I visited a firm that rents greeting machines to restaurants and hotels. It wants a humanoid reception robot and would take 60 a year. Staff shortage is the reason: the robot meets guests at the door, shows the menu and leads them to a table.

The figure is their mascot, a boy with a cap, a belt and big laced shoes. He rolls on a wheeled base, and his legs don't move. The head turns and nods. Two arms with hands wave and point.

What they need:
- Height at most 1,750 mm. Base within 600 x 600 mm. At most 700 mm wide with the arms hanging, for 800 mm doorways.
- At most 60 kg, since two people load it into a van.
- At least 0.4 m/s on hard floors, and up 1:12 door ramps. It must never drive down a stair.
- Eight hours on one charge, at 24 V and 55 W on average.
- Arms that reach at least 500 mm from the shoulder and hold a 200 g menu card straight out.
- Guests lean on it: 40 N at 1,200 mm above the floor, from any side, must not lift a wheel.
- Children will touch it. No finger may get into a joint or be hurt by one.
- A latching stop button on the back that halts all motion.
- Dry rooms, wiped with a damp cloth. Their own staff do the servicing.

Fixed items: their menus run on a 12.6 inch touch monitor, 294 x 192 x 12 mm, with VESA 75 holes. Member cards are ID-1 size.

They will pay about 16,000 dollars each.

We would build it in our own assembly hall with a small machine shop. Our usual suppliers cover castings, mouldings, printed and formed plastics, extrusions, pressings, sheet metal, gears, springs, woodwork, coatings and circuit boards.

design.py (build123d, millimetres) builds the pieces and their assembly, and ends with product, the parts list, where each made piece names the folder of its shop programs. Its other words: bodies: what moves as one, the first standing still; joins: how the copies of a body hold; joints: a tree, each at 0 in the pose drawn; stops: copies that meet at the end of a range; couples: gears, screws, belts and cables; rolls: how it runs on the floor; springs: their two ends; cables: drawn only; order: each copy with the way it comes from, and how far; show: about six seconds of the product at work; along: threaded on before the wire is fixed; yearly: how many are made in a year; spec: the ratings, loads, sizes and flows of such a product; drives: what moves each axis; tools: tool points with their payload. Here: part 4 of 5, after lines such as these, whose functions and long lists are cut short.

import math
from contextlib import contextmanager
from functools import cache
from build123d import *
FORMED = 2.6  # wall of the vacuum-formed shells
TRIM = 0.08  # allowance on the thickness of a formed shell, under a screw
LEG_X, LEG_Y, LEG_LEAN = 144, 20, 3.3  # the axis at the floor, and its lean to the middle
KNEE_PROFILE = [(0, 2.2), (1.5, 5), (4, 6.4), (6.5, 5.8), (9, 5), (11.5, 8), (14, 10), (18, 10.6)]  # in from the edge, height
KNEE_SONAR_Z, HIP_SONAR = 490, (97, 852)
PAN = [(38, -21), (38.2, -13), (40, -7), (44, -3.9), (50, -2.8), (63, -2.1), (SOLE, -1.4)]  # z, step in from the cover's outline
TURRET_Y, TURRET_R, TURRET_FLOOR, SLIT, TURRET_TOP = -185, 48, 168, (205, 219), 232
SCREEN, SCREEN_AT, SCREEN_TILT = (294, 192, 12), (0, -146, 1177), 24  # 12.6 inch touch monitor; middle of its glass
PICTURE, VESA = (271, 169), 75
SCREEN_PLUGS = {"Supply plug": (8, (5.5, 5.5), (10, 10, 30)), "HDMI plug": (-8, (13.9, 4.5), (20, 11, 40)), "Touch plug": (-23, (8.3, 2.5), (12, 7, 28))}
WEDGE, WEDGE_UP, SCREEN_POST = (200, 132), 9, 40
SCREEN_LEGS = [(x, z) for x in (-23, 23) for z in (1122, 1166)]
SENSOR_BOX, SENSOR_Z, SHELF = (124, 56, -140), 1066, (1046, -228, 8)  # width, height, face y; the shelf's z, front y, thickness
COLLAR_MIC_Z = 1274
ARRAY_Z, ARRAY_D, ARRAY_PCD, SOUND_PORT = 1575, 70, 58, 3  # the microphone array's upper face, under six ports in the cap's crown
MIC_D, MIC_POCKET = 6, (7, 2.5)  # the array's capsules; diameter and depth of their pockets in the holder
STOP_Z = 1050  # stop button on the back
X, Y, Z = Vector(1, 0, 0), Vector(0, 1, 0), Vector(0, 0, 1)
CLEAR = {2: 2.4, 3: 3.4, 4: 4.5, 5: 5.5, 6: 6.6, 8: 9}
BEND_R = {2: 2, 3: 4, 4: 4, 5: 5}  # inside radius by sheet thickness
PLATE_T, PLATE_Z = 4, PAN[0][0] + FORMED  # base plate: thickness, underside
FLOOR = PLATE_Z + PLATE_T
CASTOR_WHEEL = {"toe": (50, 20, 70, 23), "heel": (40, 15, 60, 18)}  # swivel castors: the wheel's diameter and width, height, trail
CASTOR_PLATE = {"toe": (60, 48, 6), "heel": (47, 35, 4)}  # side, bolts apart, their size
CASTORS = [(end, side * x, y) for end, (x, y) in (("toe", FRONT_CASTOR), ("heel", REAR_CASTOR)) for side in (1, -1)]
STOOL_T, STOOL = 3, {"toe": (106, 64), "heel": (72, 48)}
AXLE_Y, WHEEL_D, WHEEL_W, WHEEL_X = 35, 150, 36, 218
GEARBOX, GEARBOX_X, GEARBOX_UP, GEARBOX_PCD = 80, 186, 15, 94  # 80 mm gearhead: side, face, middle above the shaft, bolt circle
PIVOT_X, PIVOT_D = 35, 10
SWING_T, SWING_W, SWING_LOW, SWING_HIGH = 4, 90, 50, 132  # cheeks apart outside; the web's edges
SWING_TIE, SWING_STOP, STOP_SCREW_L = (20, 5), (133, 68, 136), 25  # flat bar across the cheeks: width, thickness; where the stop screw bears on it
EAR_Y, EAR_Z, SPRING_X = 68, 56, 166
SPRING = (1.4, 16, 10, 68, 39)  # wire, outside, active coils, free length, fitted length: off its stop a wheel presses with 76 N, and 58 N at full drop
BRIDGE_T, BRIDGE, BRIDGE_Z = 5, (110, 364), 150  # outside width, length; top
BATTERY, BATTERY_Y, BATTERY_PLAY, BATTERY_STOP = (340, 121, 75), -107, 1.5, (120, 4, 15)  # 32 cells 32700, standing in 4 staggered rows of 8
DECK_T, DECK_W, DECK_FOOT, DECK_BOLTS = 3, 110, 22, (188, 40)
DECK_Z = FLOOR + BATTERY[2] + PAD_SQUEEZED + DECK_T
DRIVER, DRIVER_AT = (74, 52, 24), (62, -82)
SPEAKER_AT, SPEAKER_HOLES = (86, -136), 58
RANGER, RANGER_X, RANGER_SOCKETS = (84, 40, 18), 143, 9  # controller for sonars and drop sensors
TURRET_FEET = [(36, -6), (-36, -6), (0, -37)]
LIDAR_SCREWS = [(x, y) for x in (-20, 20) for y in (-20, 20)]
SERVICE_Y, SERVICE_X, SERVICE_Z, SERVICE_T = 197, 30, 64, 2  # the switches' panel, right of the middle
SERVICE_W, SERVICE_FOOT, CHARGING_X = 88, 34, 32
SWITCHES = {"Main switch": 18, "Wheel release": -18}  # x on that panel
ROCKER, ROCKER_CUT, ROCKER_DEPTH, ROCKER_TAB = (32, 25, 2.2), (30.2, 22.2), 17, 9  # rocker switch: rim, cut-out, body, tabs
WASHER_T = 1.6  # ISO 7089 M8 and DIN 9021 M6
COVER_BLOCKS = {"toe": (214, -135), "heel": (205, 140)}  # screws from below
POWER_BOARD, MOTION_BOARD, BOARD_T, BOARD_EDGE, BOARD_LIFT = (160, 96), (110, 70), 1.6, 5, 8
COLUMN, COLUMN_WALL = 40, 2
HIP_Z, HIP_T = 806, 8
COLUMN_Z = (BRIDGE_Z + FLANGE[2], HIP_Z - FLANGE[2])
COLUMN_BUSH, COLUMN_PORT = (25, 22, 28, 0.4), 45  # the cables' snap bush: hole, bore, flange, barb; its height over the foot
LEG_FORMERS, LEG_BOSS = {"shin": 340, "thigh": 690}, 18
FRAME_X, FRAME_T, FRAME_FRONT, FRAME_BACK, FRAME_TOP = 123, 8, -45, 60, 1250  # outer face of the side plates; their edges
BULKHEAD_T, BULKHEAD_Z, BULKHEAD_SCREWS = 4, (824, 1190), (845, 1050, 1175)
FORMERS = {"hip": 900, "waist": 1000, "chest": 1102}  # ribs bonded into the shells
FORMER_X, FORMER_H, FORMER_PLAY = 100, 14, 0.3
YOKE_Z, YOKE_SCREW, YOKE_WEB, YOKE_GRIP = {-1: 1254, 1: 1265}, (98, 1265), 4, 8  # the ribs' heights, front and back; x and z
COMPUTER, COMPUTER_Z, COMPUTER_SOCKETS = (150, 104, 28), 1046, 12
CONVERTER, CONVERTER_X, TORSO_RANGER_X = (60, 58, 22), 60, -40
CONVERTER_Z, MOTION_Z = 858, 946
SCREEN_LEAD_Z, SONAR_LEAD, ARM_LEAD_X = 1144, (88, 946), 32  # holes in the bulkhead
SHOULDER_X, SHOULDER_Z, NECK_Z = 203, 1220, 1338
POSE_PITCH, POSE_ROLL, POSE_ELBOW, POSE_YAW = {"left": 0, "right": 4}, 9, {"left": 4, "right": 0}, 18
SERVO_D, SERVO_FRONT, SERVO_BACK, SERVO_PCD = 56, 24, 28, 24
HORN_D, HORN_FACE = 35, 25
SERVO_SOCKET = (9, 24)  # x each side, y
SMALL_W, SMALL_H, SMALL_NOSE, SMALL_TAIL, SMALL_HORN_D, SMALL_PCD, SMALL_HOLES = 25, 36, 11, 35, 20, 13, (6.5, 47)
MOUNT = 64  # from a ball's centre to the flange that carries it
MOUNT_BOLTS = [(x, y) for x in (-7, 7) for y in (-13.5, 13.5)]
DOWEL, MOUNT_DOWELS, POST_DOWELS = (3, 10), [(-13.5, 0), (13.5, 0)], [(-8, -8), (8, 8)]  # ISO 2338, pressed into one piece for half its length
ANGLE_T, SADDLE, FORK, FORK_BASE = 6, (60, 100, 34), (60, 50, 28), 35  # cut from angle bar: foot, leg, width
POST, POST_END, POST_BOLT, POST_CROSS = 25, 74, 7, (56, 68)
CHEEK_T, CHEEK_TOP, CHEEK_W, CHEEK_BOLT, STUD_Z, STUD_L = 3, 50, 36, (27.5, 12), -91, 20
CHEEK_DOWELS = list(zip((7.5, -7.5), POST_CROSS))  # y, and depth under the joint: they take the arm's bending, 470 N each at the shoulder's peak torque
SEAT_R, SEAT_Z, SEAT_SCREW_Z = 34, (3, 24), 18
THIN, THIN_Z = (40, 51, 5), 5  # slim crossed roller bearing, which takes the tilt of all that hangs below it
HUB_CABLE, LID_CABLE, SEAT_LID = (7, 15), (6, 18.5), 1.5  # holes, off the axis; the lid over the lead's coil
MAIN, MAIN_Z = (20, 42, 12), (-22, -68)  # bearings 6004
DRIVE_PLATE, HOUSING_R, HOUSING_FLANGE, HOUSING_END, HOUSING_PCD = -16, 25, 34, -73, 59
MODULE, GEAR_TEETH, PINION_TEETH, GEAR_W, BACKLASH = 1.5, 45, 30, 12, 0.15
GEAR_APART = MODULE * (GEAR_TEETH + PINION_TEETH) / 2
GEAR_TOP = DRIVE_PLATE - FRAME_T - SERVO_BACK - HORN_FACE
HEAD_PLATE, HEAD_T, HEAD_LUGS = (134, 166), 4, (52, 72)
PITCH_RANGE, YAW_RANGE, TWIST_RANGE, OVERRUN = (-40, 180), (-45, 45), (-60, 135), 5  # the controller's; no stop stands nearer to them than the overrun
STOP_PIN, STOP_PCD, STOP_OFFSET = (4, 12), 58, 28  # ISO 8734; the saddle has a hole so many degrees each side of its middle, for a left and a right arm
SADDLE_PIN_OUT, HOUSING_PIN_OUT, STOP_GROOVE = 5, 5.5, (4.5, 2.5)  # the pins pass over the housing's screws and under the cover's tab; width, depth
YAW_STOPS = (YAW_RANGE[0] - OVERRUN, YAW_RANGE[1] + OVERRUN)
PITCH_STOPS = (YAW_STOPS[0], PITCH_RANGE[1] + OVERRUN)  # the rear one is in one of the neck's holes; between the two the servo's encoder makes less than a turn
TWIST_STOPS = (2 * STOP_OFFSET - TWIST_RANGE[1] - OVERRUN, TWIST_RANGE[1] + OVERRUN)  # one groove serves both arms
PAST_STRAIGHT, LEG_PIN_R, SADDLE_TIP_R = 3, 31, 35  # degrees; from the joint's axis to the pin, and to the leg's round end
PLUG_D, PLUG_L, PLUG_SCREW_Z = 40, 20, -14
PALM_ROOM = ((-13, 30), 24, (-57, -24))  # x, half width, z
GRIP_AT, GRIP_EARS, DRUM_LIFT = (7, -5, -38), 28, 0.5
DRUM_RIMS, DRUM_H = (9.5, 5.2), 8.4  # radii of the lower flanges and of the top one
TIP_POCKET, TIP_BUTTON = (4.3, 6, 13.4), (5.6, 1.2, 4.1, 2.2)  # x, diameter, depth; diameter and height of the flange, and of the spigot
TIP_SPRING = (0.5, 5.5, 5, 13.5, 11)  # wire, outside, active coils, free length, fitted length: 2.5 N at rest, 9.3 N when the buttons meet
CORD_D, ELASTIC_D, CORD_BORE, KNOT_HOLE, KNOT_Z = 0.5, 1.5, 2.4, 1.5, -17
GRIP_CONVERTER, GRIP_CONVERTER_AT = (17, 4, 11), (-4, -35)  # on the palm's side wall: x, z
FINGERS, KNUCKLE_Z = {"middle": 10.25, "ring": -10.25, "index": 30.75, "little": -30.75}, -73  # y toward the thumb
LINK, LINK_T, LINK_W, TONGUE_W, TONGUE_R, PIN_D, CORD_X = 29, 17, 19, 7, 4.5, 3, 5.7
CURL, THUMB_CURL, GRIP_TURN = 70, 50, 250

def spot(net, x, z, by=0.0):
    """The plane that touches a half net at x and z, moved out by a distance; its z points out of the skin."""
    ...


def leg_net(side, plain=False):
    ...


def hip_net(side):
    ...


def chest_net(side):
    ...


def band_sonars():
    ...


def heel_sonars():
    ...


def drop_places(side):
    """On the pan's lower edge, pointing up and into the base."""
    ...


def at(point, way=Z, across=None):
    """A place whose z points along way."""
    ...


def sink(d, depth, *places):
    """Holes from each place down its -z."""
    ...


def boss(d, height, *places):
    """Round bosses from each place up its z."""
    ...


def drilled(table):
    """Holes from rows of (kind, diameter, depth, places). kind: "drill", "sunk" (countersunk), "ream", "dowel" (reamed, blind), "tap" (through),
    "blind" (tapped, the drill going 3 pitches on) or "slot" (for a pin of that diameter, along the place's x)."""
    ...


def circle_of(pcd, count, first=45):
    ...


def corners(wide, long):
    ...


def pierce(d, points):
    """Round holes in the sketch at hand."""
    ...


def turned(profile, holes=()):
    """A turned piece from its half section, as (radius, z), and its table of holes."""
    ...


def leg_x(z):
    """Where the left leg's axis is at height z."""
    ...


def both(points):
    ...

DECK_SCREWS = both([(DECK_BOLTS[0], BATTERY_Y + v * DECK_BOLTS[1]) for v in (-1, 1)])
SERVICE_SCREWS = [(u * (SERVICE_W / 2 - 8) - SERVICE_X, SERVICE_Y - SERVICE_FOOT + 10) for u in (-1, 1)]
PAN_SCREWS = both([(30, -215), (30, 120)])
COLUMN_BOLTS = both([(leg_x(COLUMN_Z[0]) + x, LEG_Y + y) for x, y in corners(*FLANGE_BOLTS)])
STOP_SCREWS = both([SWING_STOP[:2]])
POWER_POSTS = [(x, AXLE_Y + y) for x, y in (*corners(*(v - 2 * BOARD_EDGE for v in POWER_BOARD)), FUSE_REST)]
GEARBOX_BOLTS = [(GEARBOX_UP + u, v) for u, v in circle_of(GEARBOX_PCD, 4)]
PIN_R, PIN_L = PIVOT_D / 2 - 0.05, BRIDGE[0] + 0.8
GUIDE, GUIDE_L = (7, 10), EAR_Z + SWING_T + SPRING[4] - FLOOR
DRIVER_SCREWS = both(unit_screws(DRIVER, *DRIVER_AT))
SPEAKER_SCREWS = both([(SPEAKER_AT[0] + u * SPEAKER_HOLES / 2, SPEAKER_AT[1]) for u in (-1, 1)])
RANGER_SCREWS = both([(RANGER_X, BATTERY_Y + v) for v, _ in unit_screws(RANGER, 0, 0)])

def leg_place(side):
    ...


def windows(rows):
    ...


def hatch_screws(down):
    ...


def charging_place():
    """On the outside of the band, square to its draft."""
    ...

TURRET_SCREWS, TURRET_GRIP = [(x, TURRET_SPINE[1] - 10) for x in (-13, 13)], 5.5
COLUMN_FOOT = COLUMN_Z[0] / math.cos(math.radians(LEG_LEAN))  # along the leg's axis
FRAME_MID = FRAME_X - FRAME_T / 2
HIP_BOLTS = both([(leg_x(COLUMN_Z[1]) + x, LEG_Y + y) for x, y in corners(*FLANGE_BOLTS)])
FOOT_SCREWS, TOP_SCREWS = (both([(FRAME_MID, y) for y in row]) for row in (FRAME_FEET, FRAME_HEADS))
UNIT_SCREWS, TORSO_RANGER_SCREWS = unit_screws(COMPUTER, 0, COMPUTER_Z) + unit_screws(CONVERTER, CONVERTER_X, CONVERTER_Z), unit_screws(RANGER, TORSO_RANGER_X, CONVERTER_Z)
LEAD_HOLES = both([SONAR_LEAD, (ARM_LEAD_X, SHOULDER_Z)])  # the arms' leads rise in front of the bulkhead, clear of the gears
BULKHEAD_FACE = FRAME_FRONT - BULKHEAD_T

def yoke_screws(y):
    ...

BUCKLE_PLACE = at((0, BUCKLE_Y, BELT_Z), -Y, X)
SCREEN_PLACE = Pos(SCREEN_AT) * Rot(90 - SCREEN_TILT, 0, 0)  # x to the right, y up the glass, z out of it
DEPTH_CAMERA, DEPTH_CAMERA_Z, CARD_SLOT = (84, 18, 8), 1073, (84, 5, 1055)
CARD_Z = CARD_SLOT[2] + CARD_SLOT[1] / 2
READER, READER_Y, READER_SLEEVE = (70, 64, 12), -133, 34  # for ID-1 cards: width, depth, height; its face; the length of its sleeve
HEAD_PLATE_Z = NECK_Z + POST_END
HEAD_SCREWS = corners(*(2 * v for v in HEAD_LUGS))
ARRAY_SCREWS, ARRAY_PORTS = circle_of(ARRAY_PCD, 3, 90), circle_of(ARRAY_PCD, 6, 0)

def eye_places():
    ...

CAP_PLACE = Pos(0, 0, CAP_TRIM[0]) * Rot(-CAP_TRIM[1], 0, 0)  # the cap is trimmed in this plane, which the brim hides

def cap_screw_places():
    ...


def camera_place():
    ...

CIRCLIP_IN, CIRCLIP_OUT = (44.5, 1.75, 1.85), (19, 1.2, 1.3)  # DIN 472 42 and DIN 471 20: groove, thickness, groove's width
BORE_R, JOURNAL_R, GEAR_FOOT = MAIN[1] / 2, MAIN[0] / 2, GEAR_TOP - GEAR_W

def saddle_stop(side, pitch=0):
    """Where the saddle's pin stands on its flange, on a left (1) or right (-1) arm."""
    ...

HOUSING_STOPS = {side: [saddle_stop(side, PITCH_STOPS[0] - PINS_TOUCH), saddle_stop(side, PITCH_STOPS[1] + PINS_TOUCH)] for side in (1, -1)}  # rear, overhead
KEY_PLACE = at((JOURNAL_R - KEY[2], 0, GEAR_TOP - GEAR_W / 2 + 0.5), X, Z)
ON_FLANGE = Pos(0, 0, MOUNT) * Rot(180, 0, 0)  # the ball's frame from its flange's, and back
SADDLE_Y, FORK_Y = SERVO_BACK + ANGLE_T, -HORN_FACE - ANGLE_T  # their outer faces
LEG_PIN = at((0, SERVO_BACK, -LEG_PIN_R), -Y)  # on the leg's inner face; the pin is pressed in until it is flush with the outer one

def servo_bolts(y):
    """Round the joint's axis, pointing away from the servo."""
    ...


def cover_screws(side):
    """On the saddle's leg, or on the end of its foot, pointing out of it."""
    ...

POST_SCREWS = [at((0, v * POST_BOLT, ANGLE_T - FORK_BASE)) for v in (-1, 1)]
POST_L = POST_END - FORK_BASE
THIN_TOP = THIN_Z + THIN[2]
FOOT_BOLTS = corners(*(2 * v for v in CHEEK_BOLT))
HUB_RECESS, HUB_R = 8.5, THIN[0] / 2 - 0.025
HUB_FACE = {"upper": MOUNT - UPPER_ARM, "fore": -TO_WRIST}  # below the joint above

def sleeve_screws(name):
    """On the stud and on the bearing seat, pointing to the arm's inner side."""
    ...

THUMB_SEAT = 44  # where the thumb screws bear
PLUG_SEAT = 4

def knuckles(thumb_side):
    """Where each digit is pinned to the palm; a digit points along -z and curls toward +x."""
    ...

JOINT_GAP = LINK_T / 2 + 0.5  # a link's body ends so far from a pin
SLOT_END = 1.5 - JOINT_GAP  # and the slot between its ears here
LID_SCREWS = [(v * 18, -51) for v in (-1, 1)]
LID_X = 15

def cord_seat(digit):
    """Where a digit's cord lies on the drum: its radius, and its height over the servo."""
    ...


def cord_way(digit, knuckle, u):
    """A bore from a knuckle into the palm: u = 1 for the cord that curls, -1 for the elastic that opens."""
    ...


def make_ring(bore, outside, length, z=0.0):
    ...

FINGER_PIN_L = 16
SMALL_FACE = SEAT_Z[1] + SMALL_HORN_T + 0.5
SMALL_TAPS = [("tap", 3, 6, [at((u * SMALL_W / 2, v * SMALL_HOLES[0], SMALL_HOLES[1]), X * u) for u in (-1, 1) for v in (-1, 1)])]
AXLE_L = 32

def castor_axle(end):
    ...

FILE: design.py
def make_rocker_switch():
    long, wide = (v - 0.3 for v in ROCKER_CUT)
    with BuildPart() as switch:
        Box(*ROCKER, align=(Align.CENTER, Align.CENTER, Align.MIN))
        fillet(switch.edges().filter_by(Axis.Z), 1)
        Box(long, wide, ROCKER_DEPTH, align=(Align.CENTER, Align.CENTER, Align.MAX))
        with Locations(Pos(0, 0, 1.1) * Rot(0, 8, 0)):
            Box(long - 3, wide - 2, 4.5)
        with Locations(*((x, y, -ROCKER_DEPTH) for x in (0, 10) for y in (-5.5, 5.5))):
            Box(0.8, 6.3, ROCKER_TAB, align=(Align.CENTER, Align.CENTER, Align.MAX))
    return switch.part


def make_charging_socket():
    """GX16, from the back of its panel."""
    return turned([(0, -12), (4.8, -12), (4.8, -7.5), (8, -7.5), (8, -2.5), (9.5, -2.5), (9.5, 0), (8, 0), (8, 11.5), (6.6, 11.5), (6.6, 1), (0, 1)])


def make_socket_nut():
    with BuildPart() as nut:
        with BuildSketch():
            RegularPolygon(9, 6, major_radius=False)
            pierce(16, [(0, 0)])
        extrude(amount=2)
    return nut.part


def make_stop_nut():
    return make_ring(22, 29, 6)


STOP_DEPTH = 47


def make_stop_button():
    return turned([(0, -STOP_DEPTH), (10, -STOP_DEPTH), (10, -13), (11, -13), (11, 0), (14.75, 0), (14.75, 11), (9, 11), (9, 20), (20, 22), (20, 32), (15, 37), (0, 39)])


PLUG_REACH = 7
MONITOR_TAPS = [("tap", 4, 6, [at((x, y, -SCREEN[2]), -Z) for x, y in corners(VESA, VESA)])]


def plug_place(name):
    """On the monitor's back, pointing out of it."""
    return at((0, SCREEN_PLUGS[name][0], -SCREEN[2]), -Z, X)


def plug_section(wide, high):
    return windows([(0, 0, wide, high, high / 2 if wide == high else high / 3)])


def make_screen_plug(name):
    """The moulded end of a lead: DC 5.5 x 2.1, HDMI type A or USB-C."""
    _, tongue, (wide, high, long) = SCREEN_PLUGS[name]
    with BuildPart() as plug:
        extrude(plug_section(wide, high), long)
        extrude(plug_section(*tongue), -PLUG_REACH)
    return plug.part


def make_monitor():
    with BuildPart() as monitor:
        with BuildSketch():
            RectangleRounded(*SCREEN[:2], 8)
        extrude(amount=-SCREEN[2])
        Box(*(v + 2.4 for v in PICTURE), 4, mode=Mode.SUBTRACT)
        for name, (_, tongue, _) in SCREEN_PLUGS.items():
            extrude(plug_place(name) * plug_section(*tongue), -PLUG_REACH - 0.5, mode=Mode.SUBTRACT)
        drilled(MONITOR_TAPS)
    return monitor.part


def make_touch_panel():
    with BuildPart() as panel:
        Box(*PICTURE, 2, align=(Align.CENTER, Align.CENTER, Align.MAX))
    return panel.part


def make_depth_camera():
    with BuildPart() as camera:
        Box(*DEPTH_CAMERA, align=(Align.CENTER, Align.CENTER, Align.MIN))
        sink(11, 3, Pos(0, 0, DEPTH_CAMERA[2]))
        sink(4.5, 4, *(Pos(x, 0, DEPTH_CAMERA[2]) for x in (-28, -14, 14, 28)))
    return camera.part


def make_capsule(long):
    """A 14 mm barrel with a sunk front: the camera, and the collar's microphone."""
    return turned([(0, -long), (6.95, -long), (6.95, 1), (5, 1), (4, -0.5), (0, 0)])


def make_microphone_array():
    with BuildPart() as array:
        boss(ARRAY_D, BOARD_T, Pos(0, 0, 0))
        boss(MIC_D, 4, *(Pos(x, y, 0) for x, y in ARRAY_PORTS))
        Box(22, 22, 4, align=(Align.CENTER, Align.CENTER, Align.MIN))
        Box(24, 8, 4, align=(Align.CENTER, Align.CENTER, Align.MAX))  # sockets for the computer and the camera
        sink(CLEAR[2], 2, *(Pos(x, y, 2) for x, y in ARRAY_SCREWS))
    return array.part


# ---------------------------------------------------------------- putting it together
# Screws in metal threads get medium threadlocker; bolts through springs, castors and cheeks have nylon-insert nuts
# Service takes off covers only. The hatch between the heels (2 screws) opens the base's fuses and the battery's plug. Hip back and back (8 screws) open
# computer, converter, motion board with the arms' fuses, and shoulder drives. With hip front and legs off too (6 screws) and the robot on a stand,
# the shoe cover (4 screws) slides up the columns and the pan drops, for a change of battery or wheels.
# An arm's covers come off in this order: hand, forearm sleeve, cuff, elbow covers, upper sleeve.
PLACES, BODIES, JOINS, ORDER = {}, {"base": []}, [], []
JOINTS, DRIVES, COUPLES, STOPS, SPRINGS, TOOLS, CABLES, WHEELS = [], [], [], [], [], [], [], []
SERVOS, FIXED_STOPS, BENCH = {}, {}, [ORDER]  # where the fixed servos are; what a joint's stop pins meet; the list of steps that is being written
SIDES = {"left": 1, "right": -1}


def xyz(v):
    return [round(c, 4) for c in v]


def way_of(place, way=Z):
    """A direction of a frame, in the robot's frame."""
    return (place * Pos(way)).position - place.position


def copy_of(piece, body, place):
    PLACES.setdefault(piece, []).append(place)
    name = f"{piece}-{len(PLACES[piece])}"
    BODIES.setdefault(body, []).append(name)
    return name


def step(names, way=None, travel=30):
    BENCH[-1].append({"put": list(names)} | ({"from": xyz(way), "travel": travel} if BENCH[-1] else {}))


def put(piece, body, place, way=Z, travel=30, **joins):
    """One copy, which comes from way in its own frame. joins: glue=, weld=, press= and so on name what it is joined to."""
    name = copy_of(piece, body, place)
    step([name], way_of(place, way), travel)
    JOINS.extend([name, other, how] for how, others in joins.items() for other in ([others] if isinstance(others, str) else others))
    return name


def put_all(piece, body, places, travel=20, **joins):
    """Fasteners and the like, each along its own z; those that come the same way share a step."""
    names, ways = [copy_of(piece, body, p) for p in places], [tuple(xyz(way_of(p))) for p in places]
    for way in dict.fromkeys(ways):
        step([n for n, w in zip(names, ways) if w == way], way, travel)
    JOINS.extend([name, other, how] for how, other in joins.items() for name in names)
    return names


def screws(kind, body, frame, places):
    return put_all(kind, body, [frame * p for p in places], float(kind.rpartition("x")[2]) + 3)


def inner_screws(kind, body, frame, places):
    """Screws on an arm's inner side, which are brought in from the front."""
    for place in places:
        name = copy_of(kind, body, frame * place)
        BENCH[-1].append({"put": [name], "path": [xyz(way_of(frame * place) * 34), xyz(Y * -120)]})


def put_unit(parts, way, travel):
    """The parts of one bought unit, as (piece, body, place)."""
    names = [copy_of(*part) for part in parts]
    step(names, way, travel)
    return names


@contextmanager
def aside(name, way, travel):
    """What is built on the bench and then put in as one."""
    BENCH.append([])
    yield
    ORDER.append({"group": name, "steps": BENCH.pop()})
    step(["@" + name], way, travel)


def hinge(name, on, moves, place, axis, span=None, **more):
    JOINTS.append({"name": name, "type": "hinge", "on": on, "moves": moves, "at": xyz(place.position), "axis": xyz(way_of(place, axis))}
                  | ({"range": list(span)} if span else {}) | more)


def drive(joint, by, rated, peak, speed):
    """The ranges are the controller's, which reads each servo's absolute encoder and limits its torque near people. It also keeps the forearms
    off the hips, and the fingers off the gauntlets: with a wrist turned past 80 degrees, the grip ends at three quarters of its stroke."""
    DRIVES.append({"joint": joint, "by": by, "rated": rated, "peak": peak, "speed": speed, "brake": False})


def board_on_posts(piece, body, place, posts):
    """place: on the panel, under the board's middle."""
    put_all("Standoff M3x8", body, [place * Pos(x, y, 0) for x, y in posts])
    put(piece, body, place * Pos(0, 0, BOARD_LIFT))
    put_all("Cap screw M3x6", body, [place * Pos(x, y, BOARD_LIFT + BOARD_T) for x, y in posts], 45)


def board_posts(size):
    return corners(*(v - 2 * BOARD_EDGE for v in size))


def half_turn(side):
    """The right wheel's drive is the left one, turned about the middle of the axle."""
    return Pos(0, AXLE_Y, 0) * Rot(0, 0, 90 - 90 * side) * Pos(0, -AXLE_Y, 0)


def swing_droop():
    """The angle at which the bends of the web's ears meet the base plate."""
    bend = BEND_R[SWING_T] + SWING_T
    x, z, stop = GEARBOX_X + SWING_T - bend - PIVOT_X, EAR_Z + bend - WHEEL_D / 2, FLOOR + bend - WHEEL_D / 2
    return round(math.degrees(math.asin(stop / math.hypot(x, z)) - math.atan2(z, x)), 2)


def build_wheel_drive(name, plate):
    """The springs only let the wheel follow a dip. On a level floor the stop screw is run down on the tie and locked, so that the wheels bear the
    robot rigidly at their full track: it takes 58 N sideways at the shoulder to lift a castor."""
    frame, swing, wheel, axle = half_turn(SIDES[name]), f"{name} swing", f"{name} wheel", WHEEL_D / 2
    motor, pivot = frame * at((GEARBOX_X, AXLE_Y, axle), X, Z), frame * Pos(PIVOT_X, AXLE_Y, axle)
    x, y, z = SWING_STOP
    with aside(f"{name} wheel drive", way_of(frame, X), 260):
        web = put("Swing web", swing, frame * at((GEARBOX_X + SWING_T, AXLE_Y, axle), -X, Z))
        cheeks = [put("Swing cheek", swing, pivot * at((0, v * (SWING_W - SWING_T) / 2 + SWING_T / 2, 0), -Y, X), -X, weld=web) for v in (-1, 1)]
        tie = put("Swing tie", swing, frame * at((x, AXLE_Y, z - SWING_TIE[1] / 2), Z, Y), weld=cheeks)
        for v, cheek in zip((-1, 1), cheeks):
            put("Pivot bush", swing, pivot * at((0, v * (SWING_W / 2 - SWING_T), 0), Y * v), Z, 10, press=cheek)
        by = put_unit([("Gearmotor", swing, motor), ("Gearmotor shaft", wheel, motor)], way_of(motor, -Z), 170)
        screws("Button screw M5x12", swing, motor, [Pos(x, y, SWING_T) for x, y in GEARBOX_BOLTS])
        WHEELS.append([wheel, put("Drive wheel", wheel, motor, travel=40)])
        put("Wheel washer", wheel, motor * Pos(0, 0, AXLE_L + 0.2))
        screws("Cap screw M4x12", wheel, motor, [Pos(0, 0, AXLE_L + 1.2)])
    ORDER[-1] = {"put": ORDER[-1]["put"], "path": [xyz(Z * -4), xyz(way_of(frame, X) * 260)]}  # it slides in low, under the weld nuts
    pin = pivot * at((0, BRIDGE[0] / 2, 0), -Y, -Z)
    shaft = put("Pivot pin", "base", pin, -Z, 120)
    put("E-clip", "base", pin * Pos(0, 0, PIN_L), -X, 16, snap=shaft)
    for v in (-1, 1):
        seat = frame * Pos(SPRING_X, AXLE_Y + v * EAR_Y, EAR_Z + SWING_T)
        top = seat * Pos(0, 0, SPRING[4])
        put("Spring guide", "base", top * Pos(0, 0, -GUIDE_L), travel=20)
        SPRINGS.append({"copy": put("Wheel spring", "base", seat, travel=50), "from": [swing, xyz(seat.position)], "to": ["base", xyz(top.position)]})
        put("Spring washer", "base", top)
        screws("Button screw M6x70", "base", top, [at((0, 0, -GUIDE_L - PLATE_T), -Z)])
        put("Lock nut M6", "base", top * Pos(0, 0, WASHER_T), travel=15)
    with aside(f"{name} stop screw", Z, 20):
        screw = put("Hex bolt M8x25", "base", Pos(SIDES[name] * x, y, z + STOP_SCREW_L))
        put("Jam nut M8", "base", Pos(SIDES[name] * x, y, BRIDGE_Z), -Z, 25)
    hinge(swing, "base", swing, pivot, -Y, (swing_droop(), 0))
    STOPS.extend([{"joint": swing, "at": swing_droop(), "between": [web, plate]}, {"joint": swing, "at": 0, "between": [tie, screw]}])
    hinge(wheel, swing, wheel, Pos(motor.position), X)
    drive(wheel, by, 7, 9.5, 360)


def column_bolts(kind, places):
    put_all("Washer M8", "base", places)
    screws(kind, "base", Location(), [p * Pos(0, 0, WASHER_T) for p in places])


CASTOR_PIECES = {"toe": ("Castor", "Castor stool", "Button screw M6x14"), "heel": ("Heel castor", "Heel stool", "Button screw M4x12")}


def build_castor(k, end, x, y):
    (unit, _, screw), (_, apart, bolt) = CASTOR_PIECES[end], CASTOR_PLATE[end]
    place, fork, wheel = Pos(x, y, CASTOR_WHEEL[end][2]) * Rot(0, 0, 90), f"castor {k} swivel", f"castor {k} wheel"
    *_, tyre = put_unit([(f"{unit} plate", "base", place), (f"{unit} fork", fork, place), (f"{unit} wheel", wheel, place)], -Z, 40)
    screws(screw, "base", place, [at((u, v, -2), -Z) for u, v in corners(apart, apart)])
    put_all(f"Lock nut M{bolt}", "base", [place * Pos(u, v, STOOL_T) for u, v in corners(apart, apart)], 15)
    hinge(fork, "base", fork, place, Z)
    hinge(wheel, fork, wheel, place * castor_axle(end), -Z)
    WHEELS.append([wheel, tyre])


def switch_place(name):
    return at((SWITCHES[name] - SERVICE_X, SERVICE_Y, SERVICE_Z), Y, X)


def socket_place():
    return charging_place() * Pos(0, 0, -FORMED - 0.2)


def ranger_place(side):
    return Pos(side * RANGER_X, BATTERY_Y, DECK_Z) * Rot(0, 0, -90 * side)

def build_base():
    """Chassis, drives, battery and boards; then the columns, and the covers over them."""
    here = Location()
    plate = put("Base plate", "base", Pos(0, 0, PLATE_Z))
    with aside("bridge", Z, 30):
        bridge = put("Bridge", "base", at((0, AXLE_Y, BRIDGE_Z), -Z, Y), weld=plate)
        put_all("Weld nut M8", "base", [at((x, y, BRIDGE_Z - BRIDGE_T), -Z, X) for x, y in COLUMN_BOLTS + STOP_SCREWS], weld=bridge)
    beside = BATTERY[1] / 2 + BATTERY_PLAY + BATTERY_STOP[1] / 2
    put_all("Battery stop", "base", [Pos(0, BATTERY_Y + v * beside, FLOOR + BATTERY_STOP[2] / 2) for v in (-1, 1)], weld=plate)
    for end, x, y in CASTORS:
        put(CASTOR_PIECES[end][1], "base", at((x, y, CASTOR_WHEEL[end][2] + STOOL_T), -Z, X), -Z, weld=plate)
    for k, castor in enumerate(CASTORS, 1):
        build_castor(k, *castor)
    for name in SIDES:
        build_wheel_drive(name, plate)
    pack = put("Battery", "base", Pos(0, BATTERY_Y, FLOOR), travel=110)
    put_all("Battery pad", "base", [Pos(x, y, FLOOR + BATTERY[2]) for x, y in both([(130, BATTERY_Y)])], glue=pack)
    with aside("deck", Z, 110):
        put("Battery deck", "base", Pos(0, BATTERY_Y, DECK_Z - DECK_T))
        for piece, middle, points in (("Wheel driver", DRIVER_AT, DRIVER_SCREWS), ("Speaker", SPEAKER_AT, SPEAKER_SCREWS)):
            put_all(piece, "base", [Pos(x, y, DECK_Z) for x, y in both([middle])])
            screws("Cap screw M3x5", "base", here, [Pos(x, y, DECK_Z + 2) for x, y in points])
        put_all("Sonar controller", "base", [ranger_place(side) for side in SIDES.values()])
        screws("Cap screw M3x5", "base", here, [Pos(x, y, DECK_Z + 2) for x, y in RANGER_SCREWS])
        middle = Pos(0, TURRET_Y, 0)
        with aside("turret", Z, 30):
            put("Lidar turret", "base", middle * Pos(0, 0, DECK_Z))
            put("Lidar", "base", middle * Pos(0, 0, TURRET_FLOOR), travel=60)
            screws("Cap screw M3x8", "base", middle, [at((x, y, TURRET_FLOOR - 3), -Z) for x, y in LIDAR_SCREWS])
            put("Turret cap", "base", middle * Pos(0, 0, SLIT[1]))
            put_all("Tapping screw 2.9x13", "base", [middle * at((x, y, SLIT[1] - TURRET_GRIP), -Z) for x, y in TURRET_SCREWS], 110)
        screws("Tapping screw 2.9x9.5", "base", middle, [at((x, y, DECK_Z - DECK_T), -Z) for x, y in TURRET_FEET])
    screws("Button screw M4x8", "base", here, [Pos(x, y, FLOOR + DECK_T) for x, y in DECK_SCREWS])
    with aside("service panel", Z, 50):
        panel = put("Service panel", "base", at((-SERVICE_X, SERVICE_Y - SERVICE_FOOT, FLOOR), Z, Y))
        for name in SWITCHES:
            put(name, "base", switch_place(name), snap=panel)
    screws("Button screw M4x6", "base", here, [Pos(x, y, FLOOR + SERVICE_T) for x, y in SERVICE_SCREWS])
    for name, side in SIDES.items():
        with aside(f"{name} column", Z, 60):
            foot = leg_place(side) * Pos(0, 0, COLUMN_FOOT) * Rot(0, 0, 90 - 90 * side)
            column = put("Leg column", "base", foot)
            put_all("Column sleeve", "base", [leg_place(side) * at((0, -COLUMN / 2, z), Y) for z in LEG_FORMERS.values()], 45, weld=column)
            put("Column flange", "base", Pos(side * leg_x(COLUMN_Z[0]), LEG_Y, BRIDGE_Z), -Z, weld=column)
            put("Column flange", "base", Pos(side * leg_x(COLUMN_Z[1]), LEG_Y, COLUMN_Z[1]), weld=column)
            put("Column bush", "base", foot * at((-COLUMN / 2, 0, COLUMN_PORT), -X), travel=12, snap=column)
    column_bolts("Hex bolt M8x20", [Pos(x, y, COLUMN_Z[0]) for x, y in COLUMN_BOLTS])
    put("Board rest", "base", Pos(*POWER_POSTS[-1], BRIDGE_Z))
    board_on_posts("Power board", "base", Pos(0, AXLE_Y, BRIDGE_Z), board_posts(POWER_BOARD))
    with aside("bumper", -Z, 80):
        pan = put("Bumper pan", "base", here)
        put_all("Bumper sonar", "base", [p.location for p in band_sonars() + heel_sonars()], glue=pan)
        put_all("Drop sensor", "base", drop_places(1) + drop_places(-1), 10, glue=pan)
        put("Charging socket", "base", socket_place(), -Z)
        put("Socket nut", "base", charging_place() * Pos(0, 0, 3 * TRIM), travel=16)
        for name, side in SIDES.items():
            put(f"{name.title()} light strip", "base", here, -Z, 45, glue=pan)
    screws("Button screw M4x8", "base", here, [at((x, y, PAN[0][0] - TRIM), -Z) for x, y in PAN_SCREWS])
    with aside("shoes", Z, 760):
        cover = put("Shoe cover", "base", here)
        put("Turret bead", "base", here, glue=cover)
        frame = put("Hatch frame", "base", here, -Z, 200, glue=cover)
        put_all("Insert M4", "base", hatch_screws(FORMED + 1), press=frame)
        for name, side in SIDES.items():
            put(f"{name.title()} laces", "base", here, glue=cover)
            for end, (x, y) in COVER_BLOCKS.items():
                block = put(f"{name.title()} {end} block", "base", here, -Z, 60, glue=cover)
                put("Insert M4", "base", at((side * x, y, FLOOR), -Z), press=block)
    screws("Button screw M4x12", "base", here, [at((x, y, PAN[0][0] - TRIM), -Z) for x, y in both(COVER_BLOCKS.values())])
    put("Service hatch", "base", here, travel=90)
    screws("Button screw M4x8", "base", here, hatch_screws(0.3))


def bond_frame(seam, side, shell, place, names):
    """A half shell's formers and rails are glued into a frame, which is then bonded in as one. Gives the formers."""
    about, word = place * Rot(0, 0, 90 - 90 * side), "Front" if side < 0 else "Back"
    with aside(f"frame of {shell}", way_of(place, -Y * side), 130):
        rail = put(f"{seam} tongue rail", "base", about, glue=shell)
        formers = [put(f"{word} {name} former", "base", place, Y * side, 20, glue=[shell, rail]) for name in names]
        put(f"{seam} groove rail", "base", about, -Y, 20, glue=[shell, *formers])
    return formers


def build_leg(name):
    leg = leg_place(SIDES[name])
    for side, word in ((-1, "front"), (1, "back")):
        with aside(f"{name} leg {word}", Z, 0):
            shell = put(f"Leg {word}", "base", leg)
            formers = bond_frame("Leg", side, shell, leg, LEG_FORMERS)
            if side < 0:
                for former, z in zip(formers, LEG_FORMERS.values()):
                    put("Insert M5", "base", leg * at((0, -COLUMN / 2, z), Y), press=former)
                pad = put("Knee pad", "base", leg, -Y, 60, glue=shell)
                put("Flush sonar", "base", leg * spot(leg_net(-1, True), 0, KNEE_SONAR_Z, KNEE_PROFILE[-1][1] - 2.5).location, glue=pad)
        ORDER[-1] = {"put": ORDER[-1]["put"], "path": [xyz(way_of(leg) * 24), xyz(Y * side * 150)]}  # it is lowered into the shoe
    screws("Cap screw M5x60", "base", leg, [at((0, COLUMN / 2 + 12, z), Y) for z in LEG_FORMERS.values()])


def end_stops(joint, ends, moving):
    """The saddle's pins against what the joint's fixed side holds out to them, at its lower and its upper end."""
    STOPS.extend({"joint": joint, "at": end, "between": [pin, other]} for end, pin, other in zip(ends, (moving[0], moving[-1]), FIXED_STOPS[joint]))


def build_drive(name, frame, tail, turn, moves, axis, span, stops):
    """A hollow shaft in two bearings, turned by a servo through a spur pair. frame: on the shaft's flange, the servo toward x. stops: the holes that get a pin."""
    shaft, wheel, ratio = frame * Rot(0, 0, turn), f"{name} pinion", GEAR_TEETH / PINION_TEETH
    out = way_of(frame)
    with aside(f"{name} bearings", out, 90):
        housing = put("Bearing housing", "base", frame)
        FIXED_STOPS[name] = put_all("Stop pin", "base", [frame * Pos(x, y, -8 + HOUSING_PIN_OUT - STOP_PIN[1]) for x, y in stops], press=housing)
        for z in MAIN_Z:
            put_unit([("Main bearing outer ring", "base", frame * Pos(0, 0, z)), ("Main bearing inner ring", moves, frame * Pos(0, 0, z))], -out, 70)
            if z == MAIN_Z[0]:
                put("Outer spacer", "base", frame * Pos(0, 0, MAIN_Z[1] + MAIN[2]), -Z, 60)
                put("Bearing spacer", moves, frame * Pos(0, 0, MAIN_Z[1] + MAIN[2]), -Z, 60)
        put("Bore circlip", "base", frame * Pos(0, 0, MAIN_Z[1] - CIRCLIP_IN[1]), -Z, 8, snap=housing)
    put_all("Dowel 4x16", "base", [frame * Pos(x, y, DRIVE_PLATE - FRAME_T) for x, y in circle_of(HOUSING_PCD, 2, 90)], press=housing)
    screws("Button screw M4x16", "base", frame, [Pos(x, y, -8) for x, y in circle_of(HOUSING_PCD, 4)])
    spindle = put("Hollow shaft", moves, shaft, travel=95)
    servo = frame * at((GEAR_APART, 0, DRIVE_PLATE - FRAME_T - SERVO_BACK), tail, Z.cross(tail))
    phase = 180 / PINION_TEETH - ratio * turn
    pinion = frame * Pos(GEAR_APART, 0, GEAR_FOOT) * Rot(0, 0, phase)
    by = put_unit([("Big servo", "base", servo), ("Big servo horn", wheel, pinion * at((0, 0, GEAR_W + HORN_FACE), X, Y))], -out, 70)
    screws("Button screw M4x16", "base", servo, servo_bolts(SERVO_BACK + FRAME_T))
    put("Gear spacer", moves, shaft * Pos(0, 0, GEAR_TOP), -Z)
    put("Key", moves, shaft * KEY_PLACE, travel=8)
    gear = put("Gear", moves, shaft * Pos(0, 0, GEAR_FOOT), -Z, 20)
    put("Shaft circlip", moves, shaft * Pos(0, 0, GEAR_FOOT - CIRCLIP_OUT[1]), -Z, 8, snap=spindle)
    driver = put("Pinion", wheel, pinion, -Z, 16)
    screws("Button screw M4x20", wheel, pinion, [at((x, y, 0), -Z) for x, y in circle_of(SERVO_PCD, 4)])
    hinge(name, "base", moves, Pos(frame.position), axis, span)
    hinge(wheel, "base", wheel, Pos(pinion.position), axis)
    COUPLES.append({"follows": wheel, "drive": name, "ratio": -ratio, "between": [driver, gear]})
    drive(name, by, 12.8, 21, 60)  # the servo's 9 and 15 N m, through a pair that passes 95%
    SERVOS[name] = servo


def dowels(body, frame, points, piece):
    """Half in the piece that lies on frame's +z."""
    put_all("Dowel 3x10", body, [frame * at((x, y, DOWEL[1] / 2), -Z) for x, y in points], press=piece)


# Elbows and nod close on a gap that a finger can reach. Their servo is geared so low that it gives way to a hand, and presses there with 41 N, 68 N at its peak
SERVO_TORQUES = {"Big servo": (9, 15), "Light servo": (2.7, 4.5)}


def build_ball(name, servo, flange, bend, on, moves, covers, axis, span, speed, stops):
    """A servo on its saddle, a fork and post on its horn, and the two covers. stops: the saddle's sides that get a pin.
    Gives the ball's frame, that of the next link, the post and the pins."""
    ball = flange * ON_FLANGE
    link, in_arm = ball * Rot(0, -bend, 0), covers == ARM_COVERS
    with aside(f"{name} saddle", way_of(flange), 20):
        saddle = put("Servo saddle", on, flange)
        dowels(on, flange, MOUNT_DOWELS, saddle)
        pins = put_all("Stop pin", on, [flange * at((*saddle_stop(side), STOP_PIN[1] - SADDLE_PIN_OUT), -Z) for side in stops], press=saddle)
        if in_arm:
            leg_pin = put("Stop pin", on, ball * LEG_PIN * Pos(0, 0, -ANGLE_T), travel=10, press=saddle)
        if "elbow" not in name:  # the lead comes out of a hollow shaft
            put("Saddle bush", on, flange, travel=10, press=saddle)
    screws("Cap screw M3x12", on, flange, [Pos(x, y, ANGLE_T) for x, y in MOUNT_BOLTS])
    by = put_unit([(servo, on, ball), (f"{servo} horn", moves, link)], way_of(ball, -Y), 70)
    screws("Button screw M4x12", on, ball, servo_bolts(SADDLE_Y))
    with aside(f"{name} fork", way_of(link, -Y), 70):
        top = link * Pos(0, 0, -FORK_BASE)
        post = put("Post", moves, top)
        dowels(moves, top * Rot(180, 0, 0), [(x, -y) for x, y in POST_DOWELS], post)
        fork = put("Servo fork", moves, link)
        screws("Sunk screw M4x16", moves, link, POST_SCREWS)
        if in_arm:
            put("Shutter", moves, link, -Z, 110)
            STOPS.append({"joint": name, "at": axis.Y * (bend + PAST_STRAIGHT), "between": [fork, leg_pin]})
        else:
            dowels(moves, top * Pos(0, 0, -POST_L), POST_DOWELS, post)  # for the head plate
    screws("Button screw M4x12", moves, link, servo_bolts(FORK_Y))
    for side, cover in zip((-1, 1), covers):
        put(cover, on, ball, Y * side, 70)
        screws("Cap screw M3x8", on, ball, [p * Pos(0, 0, 3) for p in cover_screws(side)])
    hinge(name, on, moves, ball, axis, span)
    drive(name, by, *SERVO_TORQUES[servo], speed)
    return ball, link, post, pins


def build_twist(name, link, post, length, on, moves, axis, span):
    """Two cheeks on the post hold a servo and a bearing seat; the servo turns a hub in it. Gives the hub's frame."""
    hub = link * Pos(0, 0, HUB_FACE[length])
    up = way_of(hub)
    with aside(f"{name} unit", -up, 40):
        FIXED_STOPS[name] = 2 * [put("Twist seat", on, hub)]  # a wrist has no pin: its thumb stops at the gauntlet
        ring = hub * Pos(0, 0, THIN_Z)
        _, inner = put_unit([("Twist bearing outer ring", on, ring), ("Twist bearing inner ring", moves, ring)], up, 30)  # between the seat's lip and the spacer
        spindle = put("Twist hub", moves, hub, glue=inner)  # retaining compound
        put("Cable bush", moves, hub * Pos(0, -HUB_CABLE[1], 0), glue=spindle)
        spacer = put("Seat spacer", on, hub * Pos(0, 0, THIN_TOP))
        put("Lead grommet", on, hub * Pos(0, -LID_CABLE[1], SEAT_Z[1]), travel=8, snap=spacer)
        by = put_unit([("Small servo", on, hub), ("Small servo horn", moves, hub)], up, 20)
        screws("Cap screw M3x20", moves, hub, [at((x, y, HUB_RECESS), -Z) for x, y in circle_of(SMALL_PCD, 4)])
        for u in (1, -1):
            put("Upper arm cheek" if length == "upper" else "Forearm cheek", on, link * at((u * POST / 2, 0, -CHEEK_TOP), X * u, -Z))
            if u > 0:
                put("Standoff M4x20", on, link * at((POST / 2 + CHEEK_T, 0, STUD_Z), X))
                put("Lock nut M4", on, link * at((POST / 2, 0, STUD_Z), -X), travel=12)
        screws("Cap screw M3x10", on, hub, [Pos(x, y, SEAT_Z[1] + CHEEK_T) for x, y in FOOT_BOLTS])
        screws("Cap screw M3x8", on, hub, [p * Pos(0, 0, CHEEK_T) for p in SMALL_TAPS[0][3]])
    put_all("Dowel 3x10", on, [link * at((u * (POST / 2 + CHEEK_T - DOWEL[1]), u * y, -z), X * u) for u in (-1, 1) for y, z in CHEEK_DOWELS], 12, press=post)
    screws("Button screw M4x10", on, link, [at((u * (POST / 2 + CHEEK_T), 0, -z), X * u) for u in (-1, 1) for z in POST_CROSS])
    hinge(name, on, moves, hub, axis, span)
    drive(name, by, 2.2, 5, 90)
    return hub


def grip_converter(wrist):
    x, z = GRIP_CONVERTER_AT
    return wrist * Pos(x, -PALM_ROOM[1], z)


def build_fingertip(piece, body, pin):
    """The cord passes through a button that is bonded into the pocket's mouth and through the spring, and is knotted behind a second, which slides."""
    (x, _, deep), (_, thick, _, high), slider = TIP_POCKET, TIP_BUTTON, f"{body} button"
    floor, mouth, travel = pin * Pos(x, 0, SLOT_END - deep), pin * at((x, 0, SLOT_END), -Z), round(TIP_SPRING[4] - 2 * high, 1)
    ends = [xyz((place * Pos(0, 0, thick)).position) for place in (floor, mouth)]
    with aside(f"{body} tip", way_of(pin, -Z), 20):
        tip = put(piece, body, pin)
        button = put("Tip button", slider, floor)
        SPRINGS.append({"copy": put("Tip spring", body, floor * Pos(0, 0, thick)), "from": [slider, ends[0]], "to": [body, ends[1]]})
        seat = put("Tip button", body, mouth, -Z, glue=tip)
    JOINTS.append({"name": slider, "type": "slide", "on": body, "moves": slider, "at": ends[0], "axis": xyz(way_of(pin)), "range": [0, travel]})
    STOPS.extend([{"joint": slider, "at": 0, "between": [button, tip]}, {"joint": slider, "at": travel, "between": [button, seat]}])
    return tip


def build_hand(name, wrist):
    side, hand, drum, grip = SIDES[name], f"{name} hand", f"{name} drum", f"{name} grip"
    with aside(f"{name} wrist plug", way_of(wrist, -Z), 70):
        dowels(hand, wrist * Rot(180, 0, 0), MOUNT_DOWELS, put("Wrist plug", hand, wrist))
    screws("Cap screw M3x12", hand, wrist, [at((x, y, -PLUG_SEAT), -Z) for x, y in MOUNT_BOLTS])
    x, y, z = GRIP_AT
    servo = wrist * at((x, side * y, z), X, Y * side)
    with aside(hand, way_of(wrist, -Z), 90):
        palm = put(f"{name.title()} palm", hand, wrist)
        put("Grip converter", hand, grip_converter(wrist), X, 45, glue=palm)
        by = put_unit([("Grip servo", hand, servo), ("Grip servo spline", drum, servo)], way_of(servo), 45)
        screws("Tapping screw 2.2x6.5", hand, servo, [Pos(5.5 + v * GRIP_EARS / 2, 0, -5.5) for v in (-1, 1)])
        put("Cord drum", drum, servo * Pos(0, 0, DRUM_LIFT))
        screws("Cap screw M2x10", drum, servo, [Pos(0, 0, DRUM_LIFT + DRUM_H)])
        hinge(grip, hand, drum, servo, Z * side, (0, GRIP_TURN))
        drive(grip, by, 0.25, 0.6, 360)
        for digit, knuckle in knuckles(side).items():
            count, curl = (2, THUMB_CURL) if digit == "thumb" else (3, CURL)
            pins, bodies = [wrist * knuckle * Pos(0, 0, -LINK * k) for k in range(count)], [hand] + [f"{name} {digit} {k + 1}" for k in range(count)]
            tip, links = "Long fingertip" if digit in ("middle", "ring") else "Short fingertip", []
            with aside(f"{name} {digit}", way_of(pins[0], -Z), 20):
                for k, pin in enumerate(pins):
                    links.append(put("Finger link", bodies[k + 1], pin, -Z, 20) if k < count - 1 else build_fingertip(tip, bodies[k + 1], pin))
                    if k:
                        put("Finger pin", bodies[k], pin * at((0, FINGER_PIN_L / 2, 0), Y, X), travel=22, press=links[k - 1])
                    hinge(bodies[k + 1], bodies[k], bodies[k + 1], pin, -Y, (0, curl))
                    COUPLES.append({"follows": bodies[k + 1], "drive": grip, "ratio": curl / GRIP_TURN, "cable": True})
            out = Y * math.copysign(1, knuckle.position.Y)  # an inner finger's pin is driven through its neighbour's eye
            put("Finger pin", hand, pins[0] * at(out * FINGER_PIN_L / 2, out, X), travel=42, press=palm)
            lay_cords(wrist, knuckle, servo, pins, bodies, drum, digit, side)
        put("Palm lid", hand, wrist, X)
        screws("Tapping screw 2.2x6.5", hand, wrist, [at((LID_X + 1.5, v, w), X) for v, w in LID_SCREWS])
    inner_screws("Button screw M4x10", hand, wrist, [at((PLUG_D / 2 + 3, 0, PLUG_SCREW_Z), X)])
    TOOLS.append({"on": palm, "at": xyz((wrist * Pos(12, 0, KNUCKLE_Z)).position), "payload_kg": 0.2})


def shoulder_frame(name):
    return at((SIDES[name] * (SHOULDER_X - MOUNT), 0, SHOULDER_Z), X * SIDES[name], -Z)


def shoulder_turn(name):
    return -SIDES[name] * POSE_PITCH[name]


NECK_FRAME, HEAD_POSE = at((0, 0, NECK_Z - MOUNT), Z, Y), Rot(0, 0, POSE_YAW)
ARM_COVERS, NECK_COVERS = ("Horn cover", "Idler cover"), ("Horn collar", "Neck collar")


def build_arm(name):
    side = SIDES[name]
    shoulder, upper, elbow, fore, hand = (f"{name} {link}" for link in ("shoulder", "upper arm", "elbow", "forearm", "hand"))
    flange = shoulder_frame(name) * Rot(0, 0, shoulder_turn(name))
    top, arm, post, pins = build_ball(f"{name} shoulder roll", "Big servo", flange, 90 - POSE_ROLL, shoulder, upper, ARM_COVERS, Y, (-3, 90 - POSE_ROLL), 60, [side])
    end_stops(f"{name} shoulder pitch", [end - POSE_PITCH[name] for end in PITCH_STOPS], pins)
    hub = build_twist(f"{name} arm twist", arm, post, "upper", upper, elbow, Z * side, TWIST_RANGE)
    with aside(f"{name} upper sleeve", way_of(arm, -Z), 190):
        sleeve = put("Upper sleeve", upper, arm)
        put("Shoulder ring", upper, arm, glue=sleeve)
    inner_screws("Button screw M4x10", upper, arm, [p * Pos(0, 0, 4) for p in sleeve_screws("upper")])
    bend = POSE_ELBOW[name]
    middle, forearm, post, pins = build_ball(f"{name} elbow", "Light servo", hub * Rot(180, 0, 0), bend, elbow, fore, ARM_COVERS, -Y, (-bend, 90 - bend), 90, [side])
    end_stops(f"{name} arm twist", TWIST_STOPS, pins)
    for turn in (0, 180):
        put("Cuff half", upper, arm * Rot(0, 0, turn), Y, 70, snap=sleeve)
    wrist = build_twist(f"{name} wrist twist", forearm, post, "fore", fore, hand, -Z * side, (-30, 180))
    with aside(f"{name} forearm sleeve", way_of(forearm, -Z), 190):
        sleeve = put("Forearm sleeve", fore, forearm)
        put("Elbow ring", fore, forearm, glue=sleeve)
        put("Gauntlet plate", fore, forearm, -X, glue=sleeve)
    inner_screws("Thumb screw M4x16", fore, forearm, [p * Pos(0, 0, THUMB_SEAT - p.position.X) for p in sleeve_screws("fore")])
    build_hand(name, wrist)
    lay_arm_bus(name, flange, top, arm, hub, middle, forearm, wrist)


def on_bulkhead(x, z):
    return at((x, FRAME_FRONT, z), Y, -X)


def build_frame():
    here = Location()
    with aside("torso frame", Z, 40):
        put("Hip plate", "base", Pos(0, 0, HIP_Z))
        for name, side in SIDES.items():
            with aside(f"{name} side", Z, 30):
                put("Side plate", "base", at((side * FRAME_MID - FRAME_T / 2, 0, 0), X, Y))
                pose = POSE_PITCH[name]
                build_drive(f"{name} shoulder pitch", shoulder_frame(name), X, shoulder_turn(name), f"{name} shoulder", -X, [end - pose for end in PITCH_RANGE], HOUSING_STOPS[side])
                build_arm(name)
        screws("Cap screw M4x16", "base", here, [at((x, y, HIP_Z), -Z) for x, y in FOOT_SCREWS])
        with aside("top", Z, 100):
            put("Top plate", "base", Pos(0, 0, FRAME_TOP))
            build_drive("head yaw", NECK_FRAME, -Y, POSE_YAW, "neck", Z, [end - POSE_YAW for end in YAW_RANGE], [HOUSING_STOPS[side][0] for side in (-1, 1)])
        screws("Button screw M4x16", "base", here, [Pos(x, y, FRAME_TOP + FRAME_T) for x, y in TOP_SCREWS])
        with aside("bulkhead", -Y, 60):
            panel = put("Bulkhead", "base", at((0, FRAME_FRONT, 0), -Y, X))
            put_all("Snap bush", "base", [on_bulkhead(x, z) for x, z in LEAD_HOLES], snap=panel)
            put("Computer", "base", on_bulkhead(0, COMPUTER_Z))
            put("Screen bush", "base", on_bulkhead(0, SCREEN_LEAD_Z), snap=panel)
            put("Logic converter", "base", on_bulkhead(CONVERTER_X, CONVERTER_Z))
            put("Sonar controller", "base", on_bulkhead(TORSO_RANGER_X, CONVERTER_Z))
            screws("Cap screw M3x5", "base", here, [on_bulkhead(x, z) * Pos(0, 0, 2) for x, z in TORSO_RANGER_SCREWS])
            screws("Button screw M4x6", "base", here, [on_bulkhead(x, z) * Pos(0, 0, 2) for x, z in UNIT_SCREWS])
            board_on_posts("Motion board", "base", on_bulkhead(0, MOTION_Z), board_posts(MOTION_BOARD))
        screws("Button screw M4x10", "base", here, [at((x, BULKHEAD_FACE, z), -Y) for x, z in both([(FRAME_MID, z) for z in BULKHEAD_SCREWS])])
    column_bolts("Hex bolt M8x16", [at((x, y, COLUMN_Z[1]), -Z) for x, y in HIP_BOLTS])


def bond_formers(side, shell, seam, names):
    for name, former in zip(names, bond_frame(seam, side, shell, Location(), names)):
        if side < 0:
            put_all("Insert M4", "base", [at((x, BULKHEAD_FACE, z), Y) for x, z in both([(FORMER_X, FORMERS[name])])], press=former)


def stop_place():
    return spot(chest_net(1), 0, STOP_Z, 0.1).location

def build_torso_shells():
    here = Location()
    with aside("chest", -Y, 150):
        chest = put("Chest", "base", here)
        bond_formers(-1, chest, "Chest", ("waist", "chest"))
        put_all("Insert M4", "base", yoke_screws(0), press=put("Front yoke former", "base", here, Y, 130, glue=chest))
        put("Microphone", "base", spot(chest_net(-1), 0, COLLAR_MIC_Z).location * Pos(0, 0, 0.5), glue=chest)
        shelf = put("Sensor shelf", "base", here, -Y, 45, glue=chest)
        put("Depth camera", "base", at((0, SENSOR_BOX[2] + 6, DEPTH_CAMERA_Z), -Y, X), glue=shelf)
        put("Card reader", "base", Pos(0, READER_Y, CARD_Z), Y, 40, glue=shelf)
    with aside("screen", -Y, 130):
        housing = put("Screen housing", "base", SCREEN_PLACE)
        feet = [at((x, BULKHEAD_FACE - SCREEN_POST, z), Y) for x, z in SCREEN_LEGS]
        put_all("Insert M4", "base", feet, press=housing)
        put_all("Standoff M4x40", "base", feet)
        monitor, _ = put_unit([("Monitor", "base", SCREEN_PLACE), ("Touch panel", "base", SCREEN_PLACE)], way_of(SCREEN_PLACE), 20)
        screws("Button screw M4x8", "base", SCREEN_PLACE, [at((x, y, -SCREEN[2] - 3), -Z) for x, y in corners(VESA, VESA)])
        for name in SCREEN_PLUGS:
            put(name, "base", SCREEN_PLACE * plug_place(name), travel=12, press=monitor)
    with aside("hip front", -Y, 150):
        hips = put("Hip front", "base", here)
        bond_formers(-1, hips, "Hip", ("hip",))
        put_all("Flush sonar", "base", [spot(hip_net(-1), x, z).location for x, z in both([HIP_SONAR])], glue=hips)
        belt = put("Belt front", "base", here, -Y, 140, glue=hips)
        buckle = put("Buckle", "base", BUCKLE_PLACE, glue=belt)
        put("Buckle ring", "base", BUCKLE_PLACE * Pos(0, 0, 10), glue=buckle)
    screws("Button screw M4x10", "base", here, [at((x, FRAME_FRONT, z), Y) for x, z in both([(FORMER_X, z) for z in FORMERS.values()]) + SCREEN_LEGS])
    with aside("back", Y, 130):
        back = put("Back", "base", here)
        bond_formers(1, back, "Chest", ("waist", "chest"))
        put("Back yoke former", "base", here, -Y, 130, glue=back)
        put("Stop button", "base", stop_place(), travel=50)
        put("Stop button nut", "base", stop_place() * Pos(0, 0, -FORMED - 6.4), -Z, 45)
    with aside("hip back", Y, 130):
        hips = put("Hip back", "base", here)
        bond_formers(1, hips, "Hip", ("hip",))
        put("Belt back", "base", here, Y, 120, glue=hips)
    screws("Cap screw M4x16", "base", here, [at((x, FRAME_BACK + 8, z), Y) for x, z in both([(FRAME_MID, z) for z in FORMERS.values()])] + yoke_screws(YOKE_GRIP))


def build_head():
    here, top = HEAD_POSE, HEAD_PLATE_Z + HEAD_T
    put("Head plate", "head", here * Pos(0, 0, HEAD_PLATE_Z))
    screws("Button screw M4x10", "head", here, [Pos(u * POST_BOLT, 0, top) for u in (-1, 1)])
    with aside("face", way_of(here, -Y), 130):
        face = put("Face shell", "head", here)
        for place in eye_places():
            put("Eye", "head", here * place)
            put("Eye stud", "head", here * place, glue=face)
    with aside("skull", way_of(here, Y), 130):
        skull = put("Skull", "head", here)
        for name, side in SIDES.items():
            put(f"{name.title()} ear", "head", here, X * side, glue=skull)
    screws("Button screw M4x12", "head", here, [Pos(x, y, top + 7) for x, y in HEAD_SCREWS])
    with aside("cap", Z, 120):
        cap, camera = put("Cap", "head", here * CAP_PLACE), here * camera_place()
        put("Brim", "head", here * CAP_PLACE, way_of(CAP_PLACE.inverse()), 190, glue=cap)
        put("Camera", "head", camera, glue=put("Camera bezel", "head", camera, glue=cap))
        put("Array holder", "head", here, -Z, 170, glue=cap)
        put("Microphone array", "head", here * Pos(0, 0, ARRAY_Z - BOARD_T), -Z, 170)
        screws("Tapping screw 2.2x6.5", "head", here, [at((x, y, ARRAY_Z - BOARD_T), -Z) for x, y in ARRAY_SCREWS])
    screws("Tapping screw 2.9x13", "head", here, [p * Pos(0, 0, 3 * TRIM) for p in cap_screw_places()])


def build_robot():
    build_base()
    build_frame()
    for name in SIDES:
        build_leg(name)
    neck, *_, pins = build_ball("head pitch", "Light servo", HEAD_POSE * NECK_FRAME, 0, "neck", "head", NECK_COVERS, Y, (-15, 15), 40, (-1, 1))
    end_stops("head yaw", [end - POSE_YAW for end in YAW_STOPS], pins)
    build_torso_shells()
    build_head()
    lay_base_harness()
    lay_torso_harness()
    lay_head_harness(neck)


# ---------------------------------------------------------------- cables
# The servo bus and the head's USB lead, which has a small plug, have their contacts pushed into the plugs after threading; moulded plugs pass their holes whole.
BUS, FLAT_BUS, USB = 4, 2, 3.5  # 2 x 0.75 mm2 of silicone wire and a twisted pair; the same wires lying side by side; USB lead


def on(body, frame, *points):
    """Corners of a cable, given in a frame that this body carries."""
    return [(body, (frame * Pos(Vector(p))).position) for p in points]


def fixed(*points):
    return on("base", Location(), *points)


def cable(d, *runs, finish="black rubber"):
    """A cable along straight lines, with each corner rounded as widely as its two lines allow."""
    bodies, points = zip(*(corner for run in runs for corner in run))
    lines = [b - a for a, b in zip(points, points[1:])]
    turns = [0, *(math.tan(math.radians(a.get_angle(b)) / 2) + 0.001 for a, b in zip(lines, lines[1:])), 0]
    fits = [line.length / (p + q + 0.001) for line, p, q in zip(lines, turns, turns[1:])]
    through = [(bodies[0], points[0], lines[0])]
    for k in range(1, len(lines)):
        back = turns[k] * min(fits[k - 1], fits[k], 10 * d)
        through += [(bodies[k], points[k] + line.normalized() * back * side, line) for side, line in ((-1, lines[k - 1]), (1, lines[k]))]
    through.append((bodies[-1], points[-1], lines[-1]))
    apart = [stop for stop, after in zip(through[1:], through[2:]) if (stop[1] - after[1]).length > 0.5 and (stop[1] - points[0]).length > 0.5]
    CABLES.append({"d": d, "finish": finish, "through": [[body, xyz(p), xyz(way.normalized())] for body, p, way in [through[0], *apart, through[-1]]]})


def lay_cords(wrist, knuckle, servo, pins, bodies, drum, digit, side):
    """A cord from the drum curls a digit; an elastic along its back, stretched to 1 N and knotted in the palm, opens it."""
    (radius, height), (x, _, deep) = cord_seat(digit), TIP_POCKET
    for u, d, finish in ((1, CORD_D, "white fabric"), (-1, ELASTIC_D, "black rubber")):
        mouth, inner = cord_way(digit, knuckle, u)
        toward = (servo.inverse() * wrist * Pos(inner)).position
        turn = math.degrees(math.atan2(toward.Y, toward.X) + side * math.acos(radius / math.hypot(toward.X, toward.Y)))
        start = on(drum, servo * Rot(0, 0, turn), (radius, 0, height)) if u > 0 else []
        links = [on(body, pin, (u * CORD_X, 0, -JOINT_GAP), (u * CORD_X, 0, KNOT_Z)) for body, pin in zip(bodies[1:], pins)]
        if u > 0:
            links[-1] = on(bodies[-1], pins[-1], (x + 0.4, 0, SLOT_END)) + on(f"{bodies[-1]} button", pins[-1], (x, 0, SLOT_END - deep))
        cable(d, start, on(bodies[0], wrist, inner, mouth), *links, finish=finish)


def servo_socket(body, servo, u, out):
    """In a big servo's first (u = -1) or second socket, and some way out of it."""
    x, y = SERVO_SOCKET
    return on(body, servo, (u * x, y, SERVO_D / 2 - 5), (u * x, y, SERVO_D / 2 + out))


def into_ball(body, ball, y):
    """Through the saddle's foot, over the shutter and down beside it into the servo's first socket."""
    over = MOUNT - 12
    return on(body, ball, (0, y, over), (-SERVO_SOCKET[0], SERVO_SOCKET[1], over)) + servo_socket(body, ball, -1, 11)[::-1]


def lay_ball_to_twist(upper, ball, lower, link, hub):
    """Over the servo, across the joint's axis, and out through the shutter beside the post."""
    cable(BUS, servo_socket(upper, ball, 1, 12), on(upper, ball, (0, -38, 40), (0, -38, 0)),
          on(lower, link, (-23, -37, -12), (-23, -12, -28), (-21, 8, -62), (-17, 26, -78), (0, 24, -94)), on(lower, hub, (0, 24, SMALL_FACE + SMALL_H - 2)))
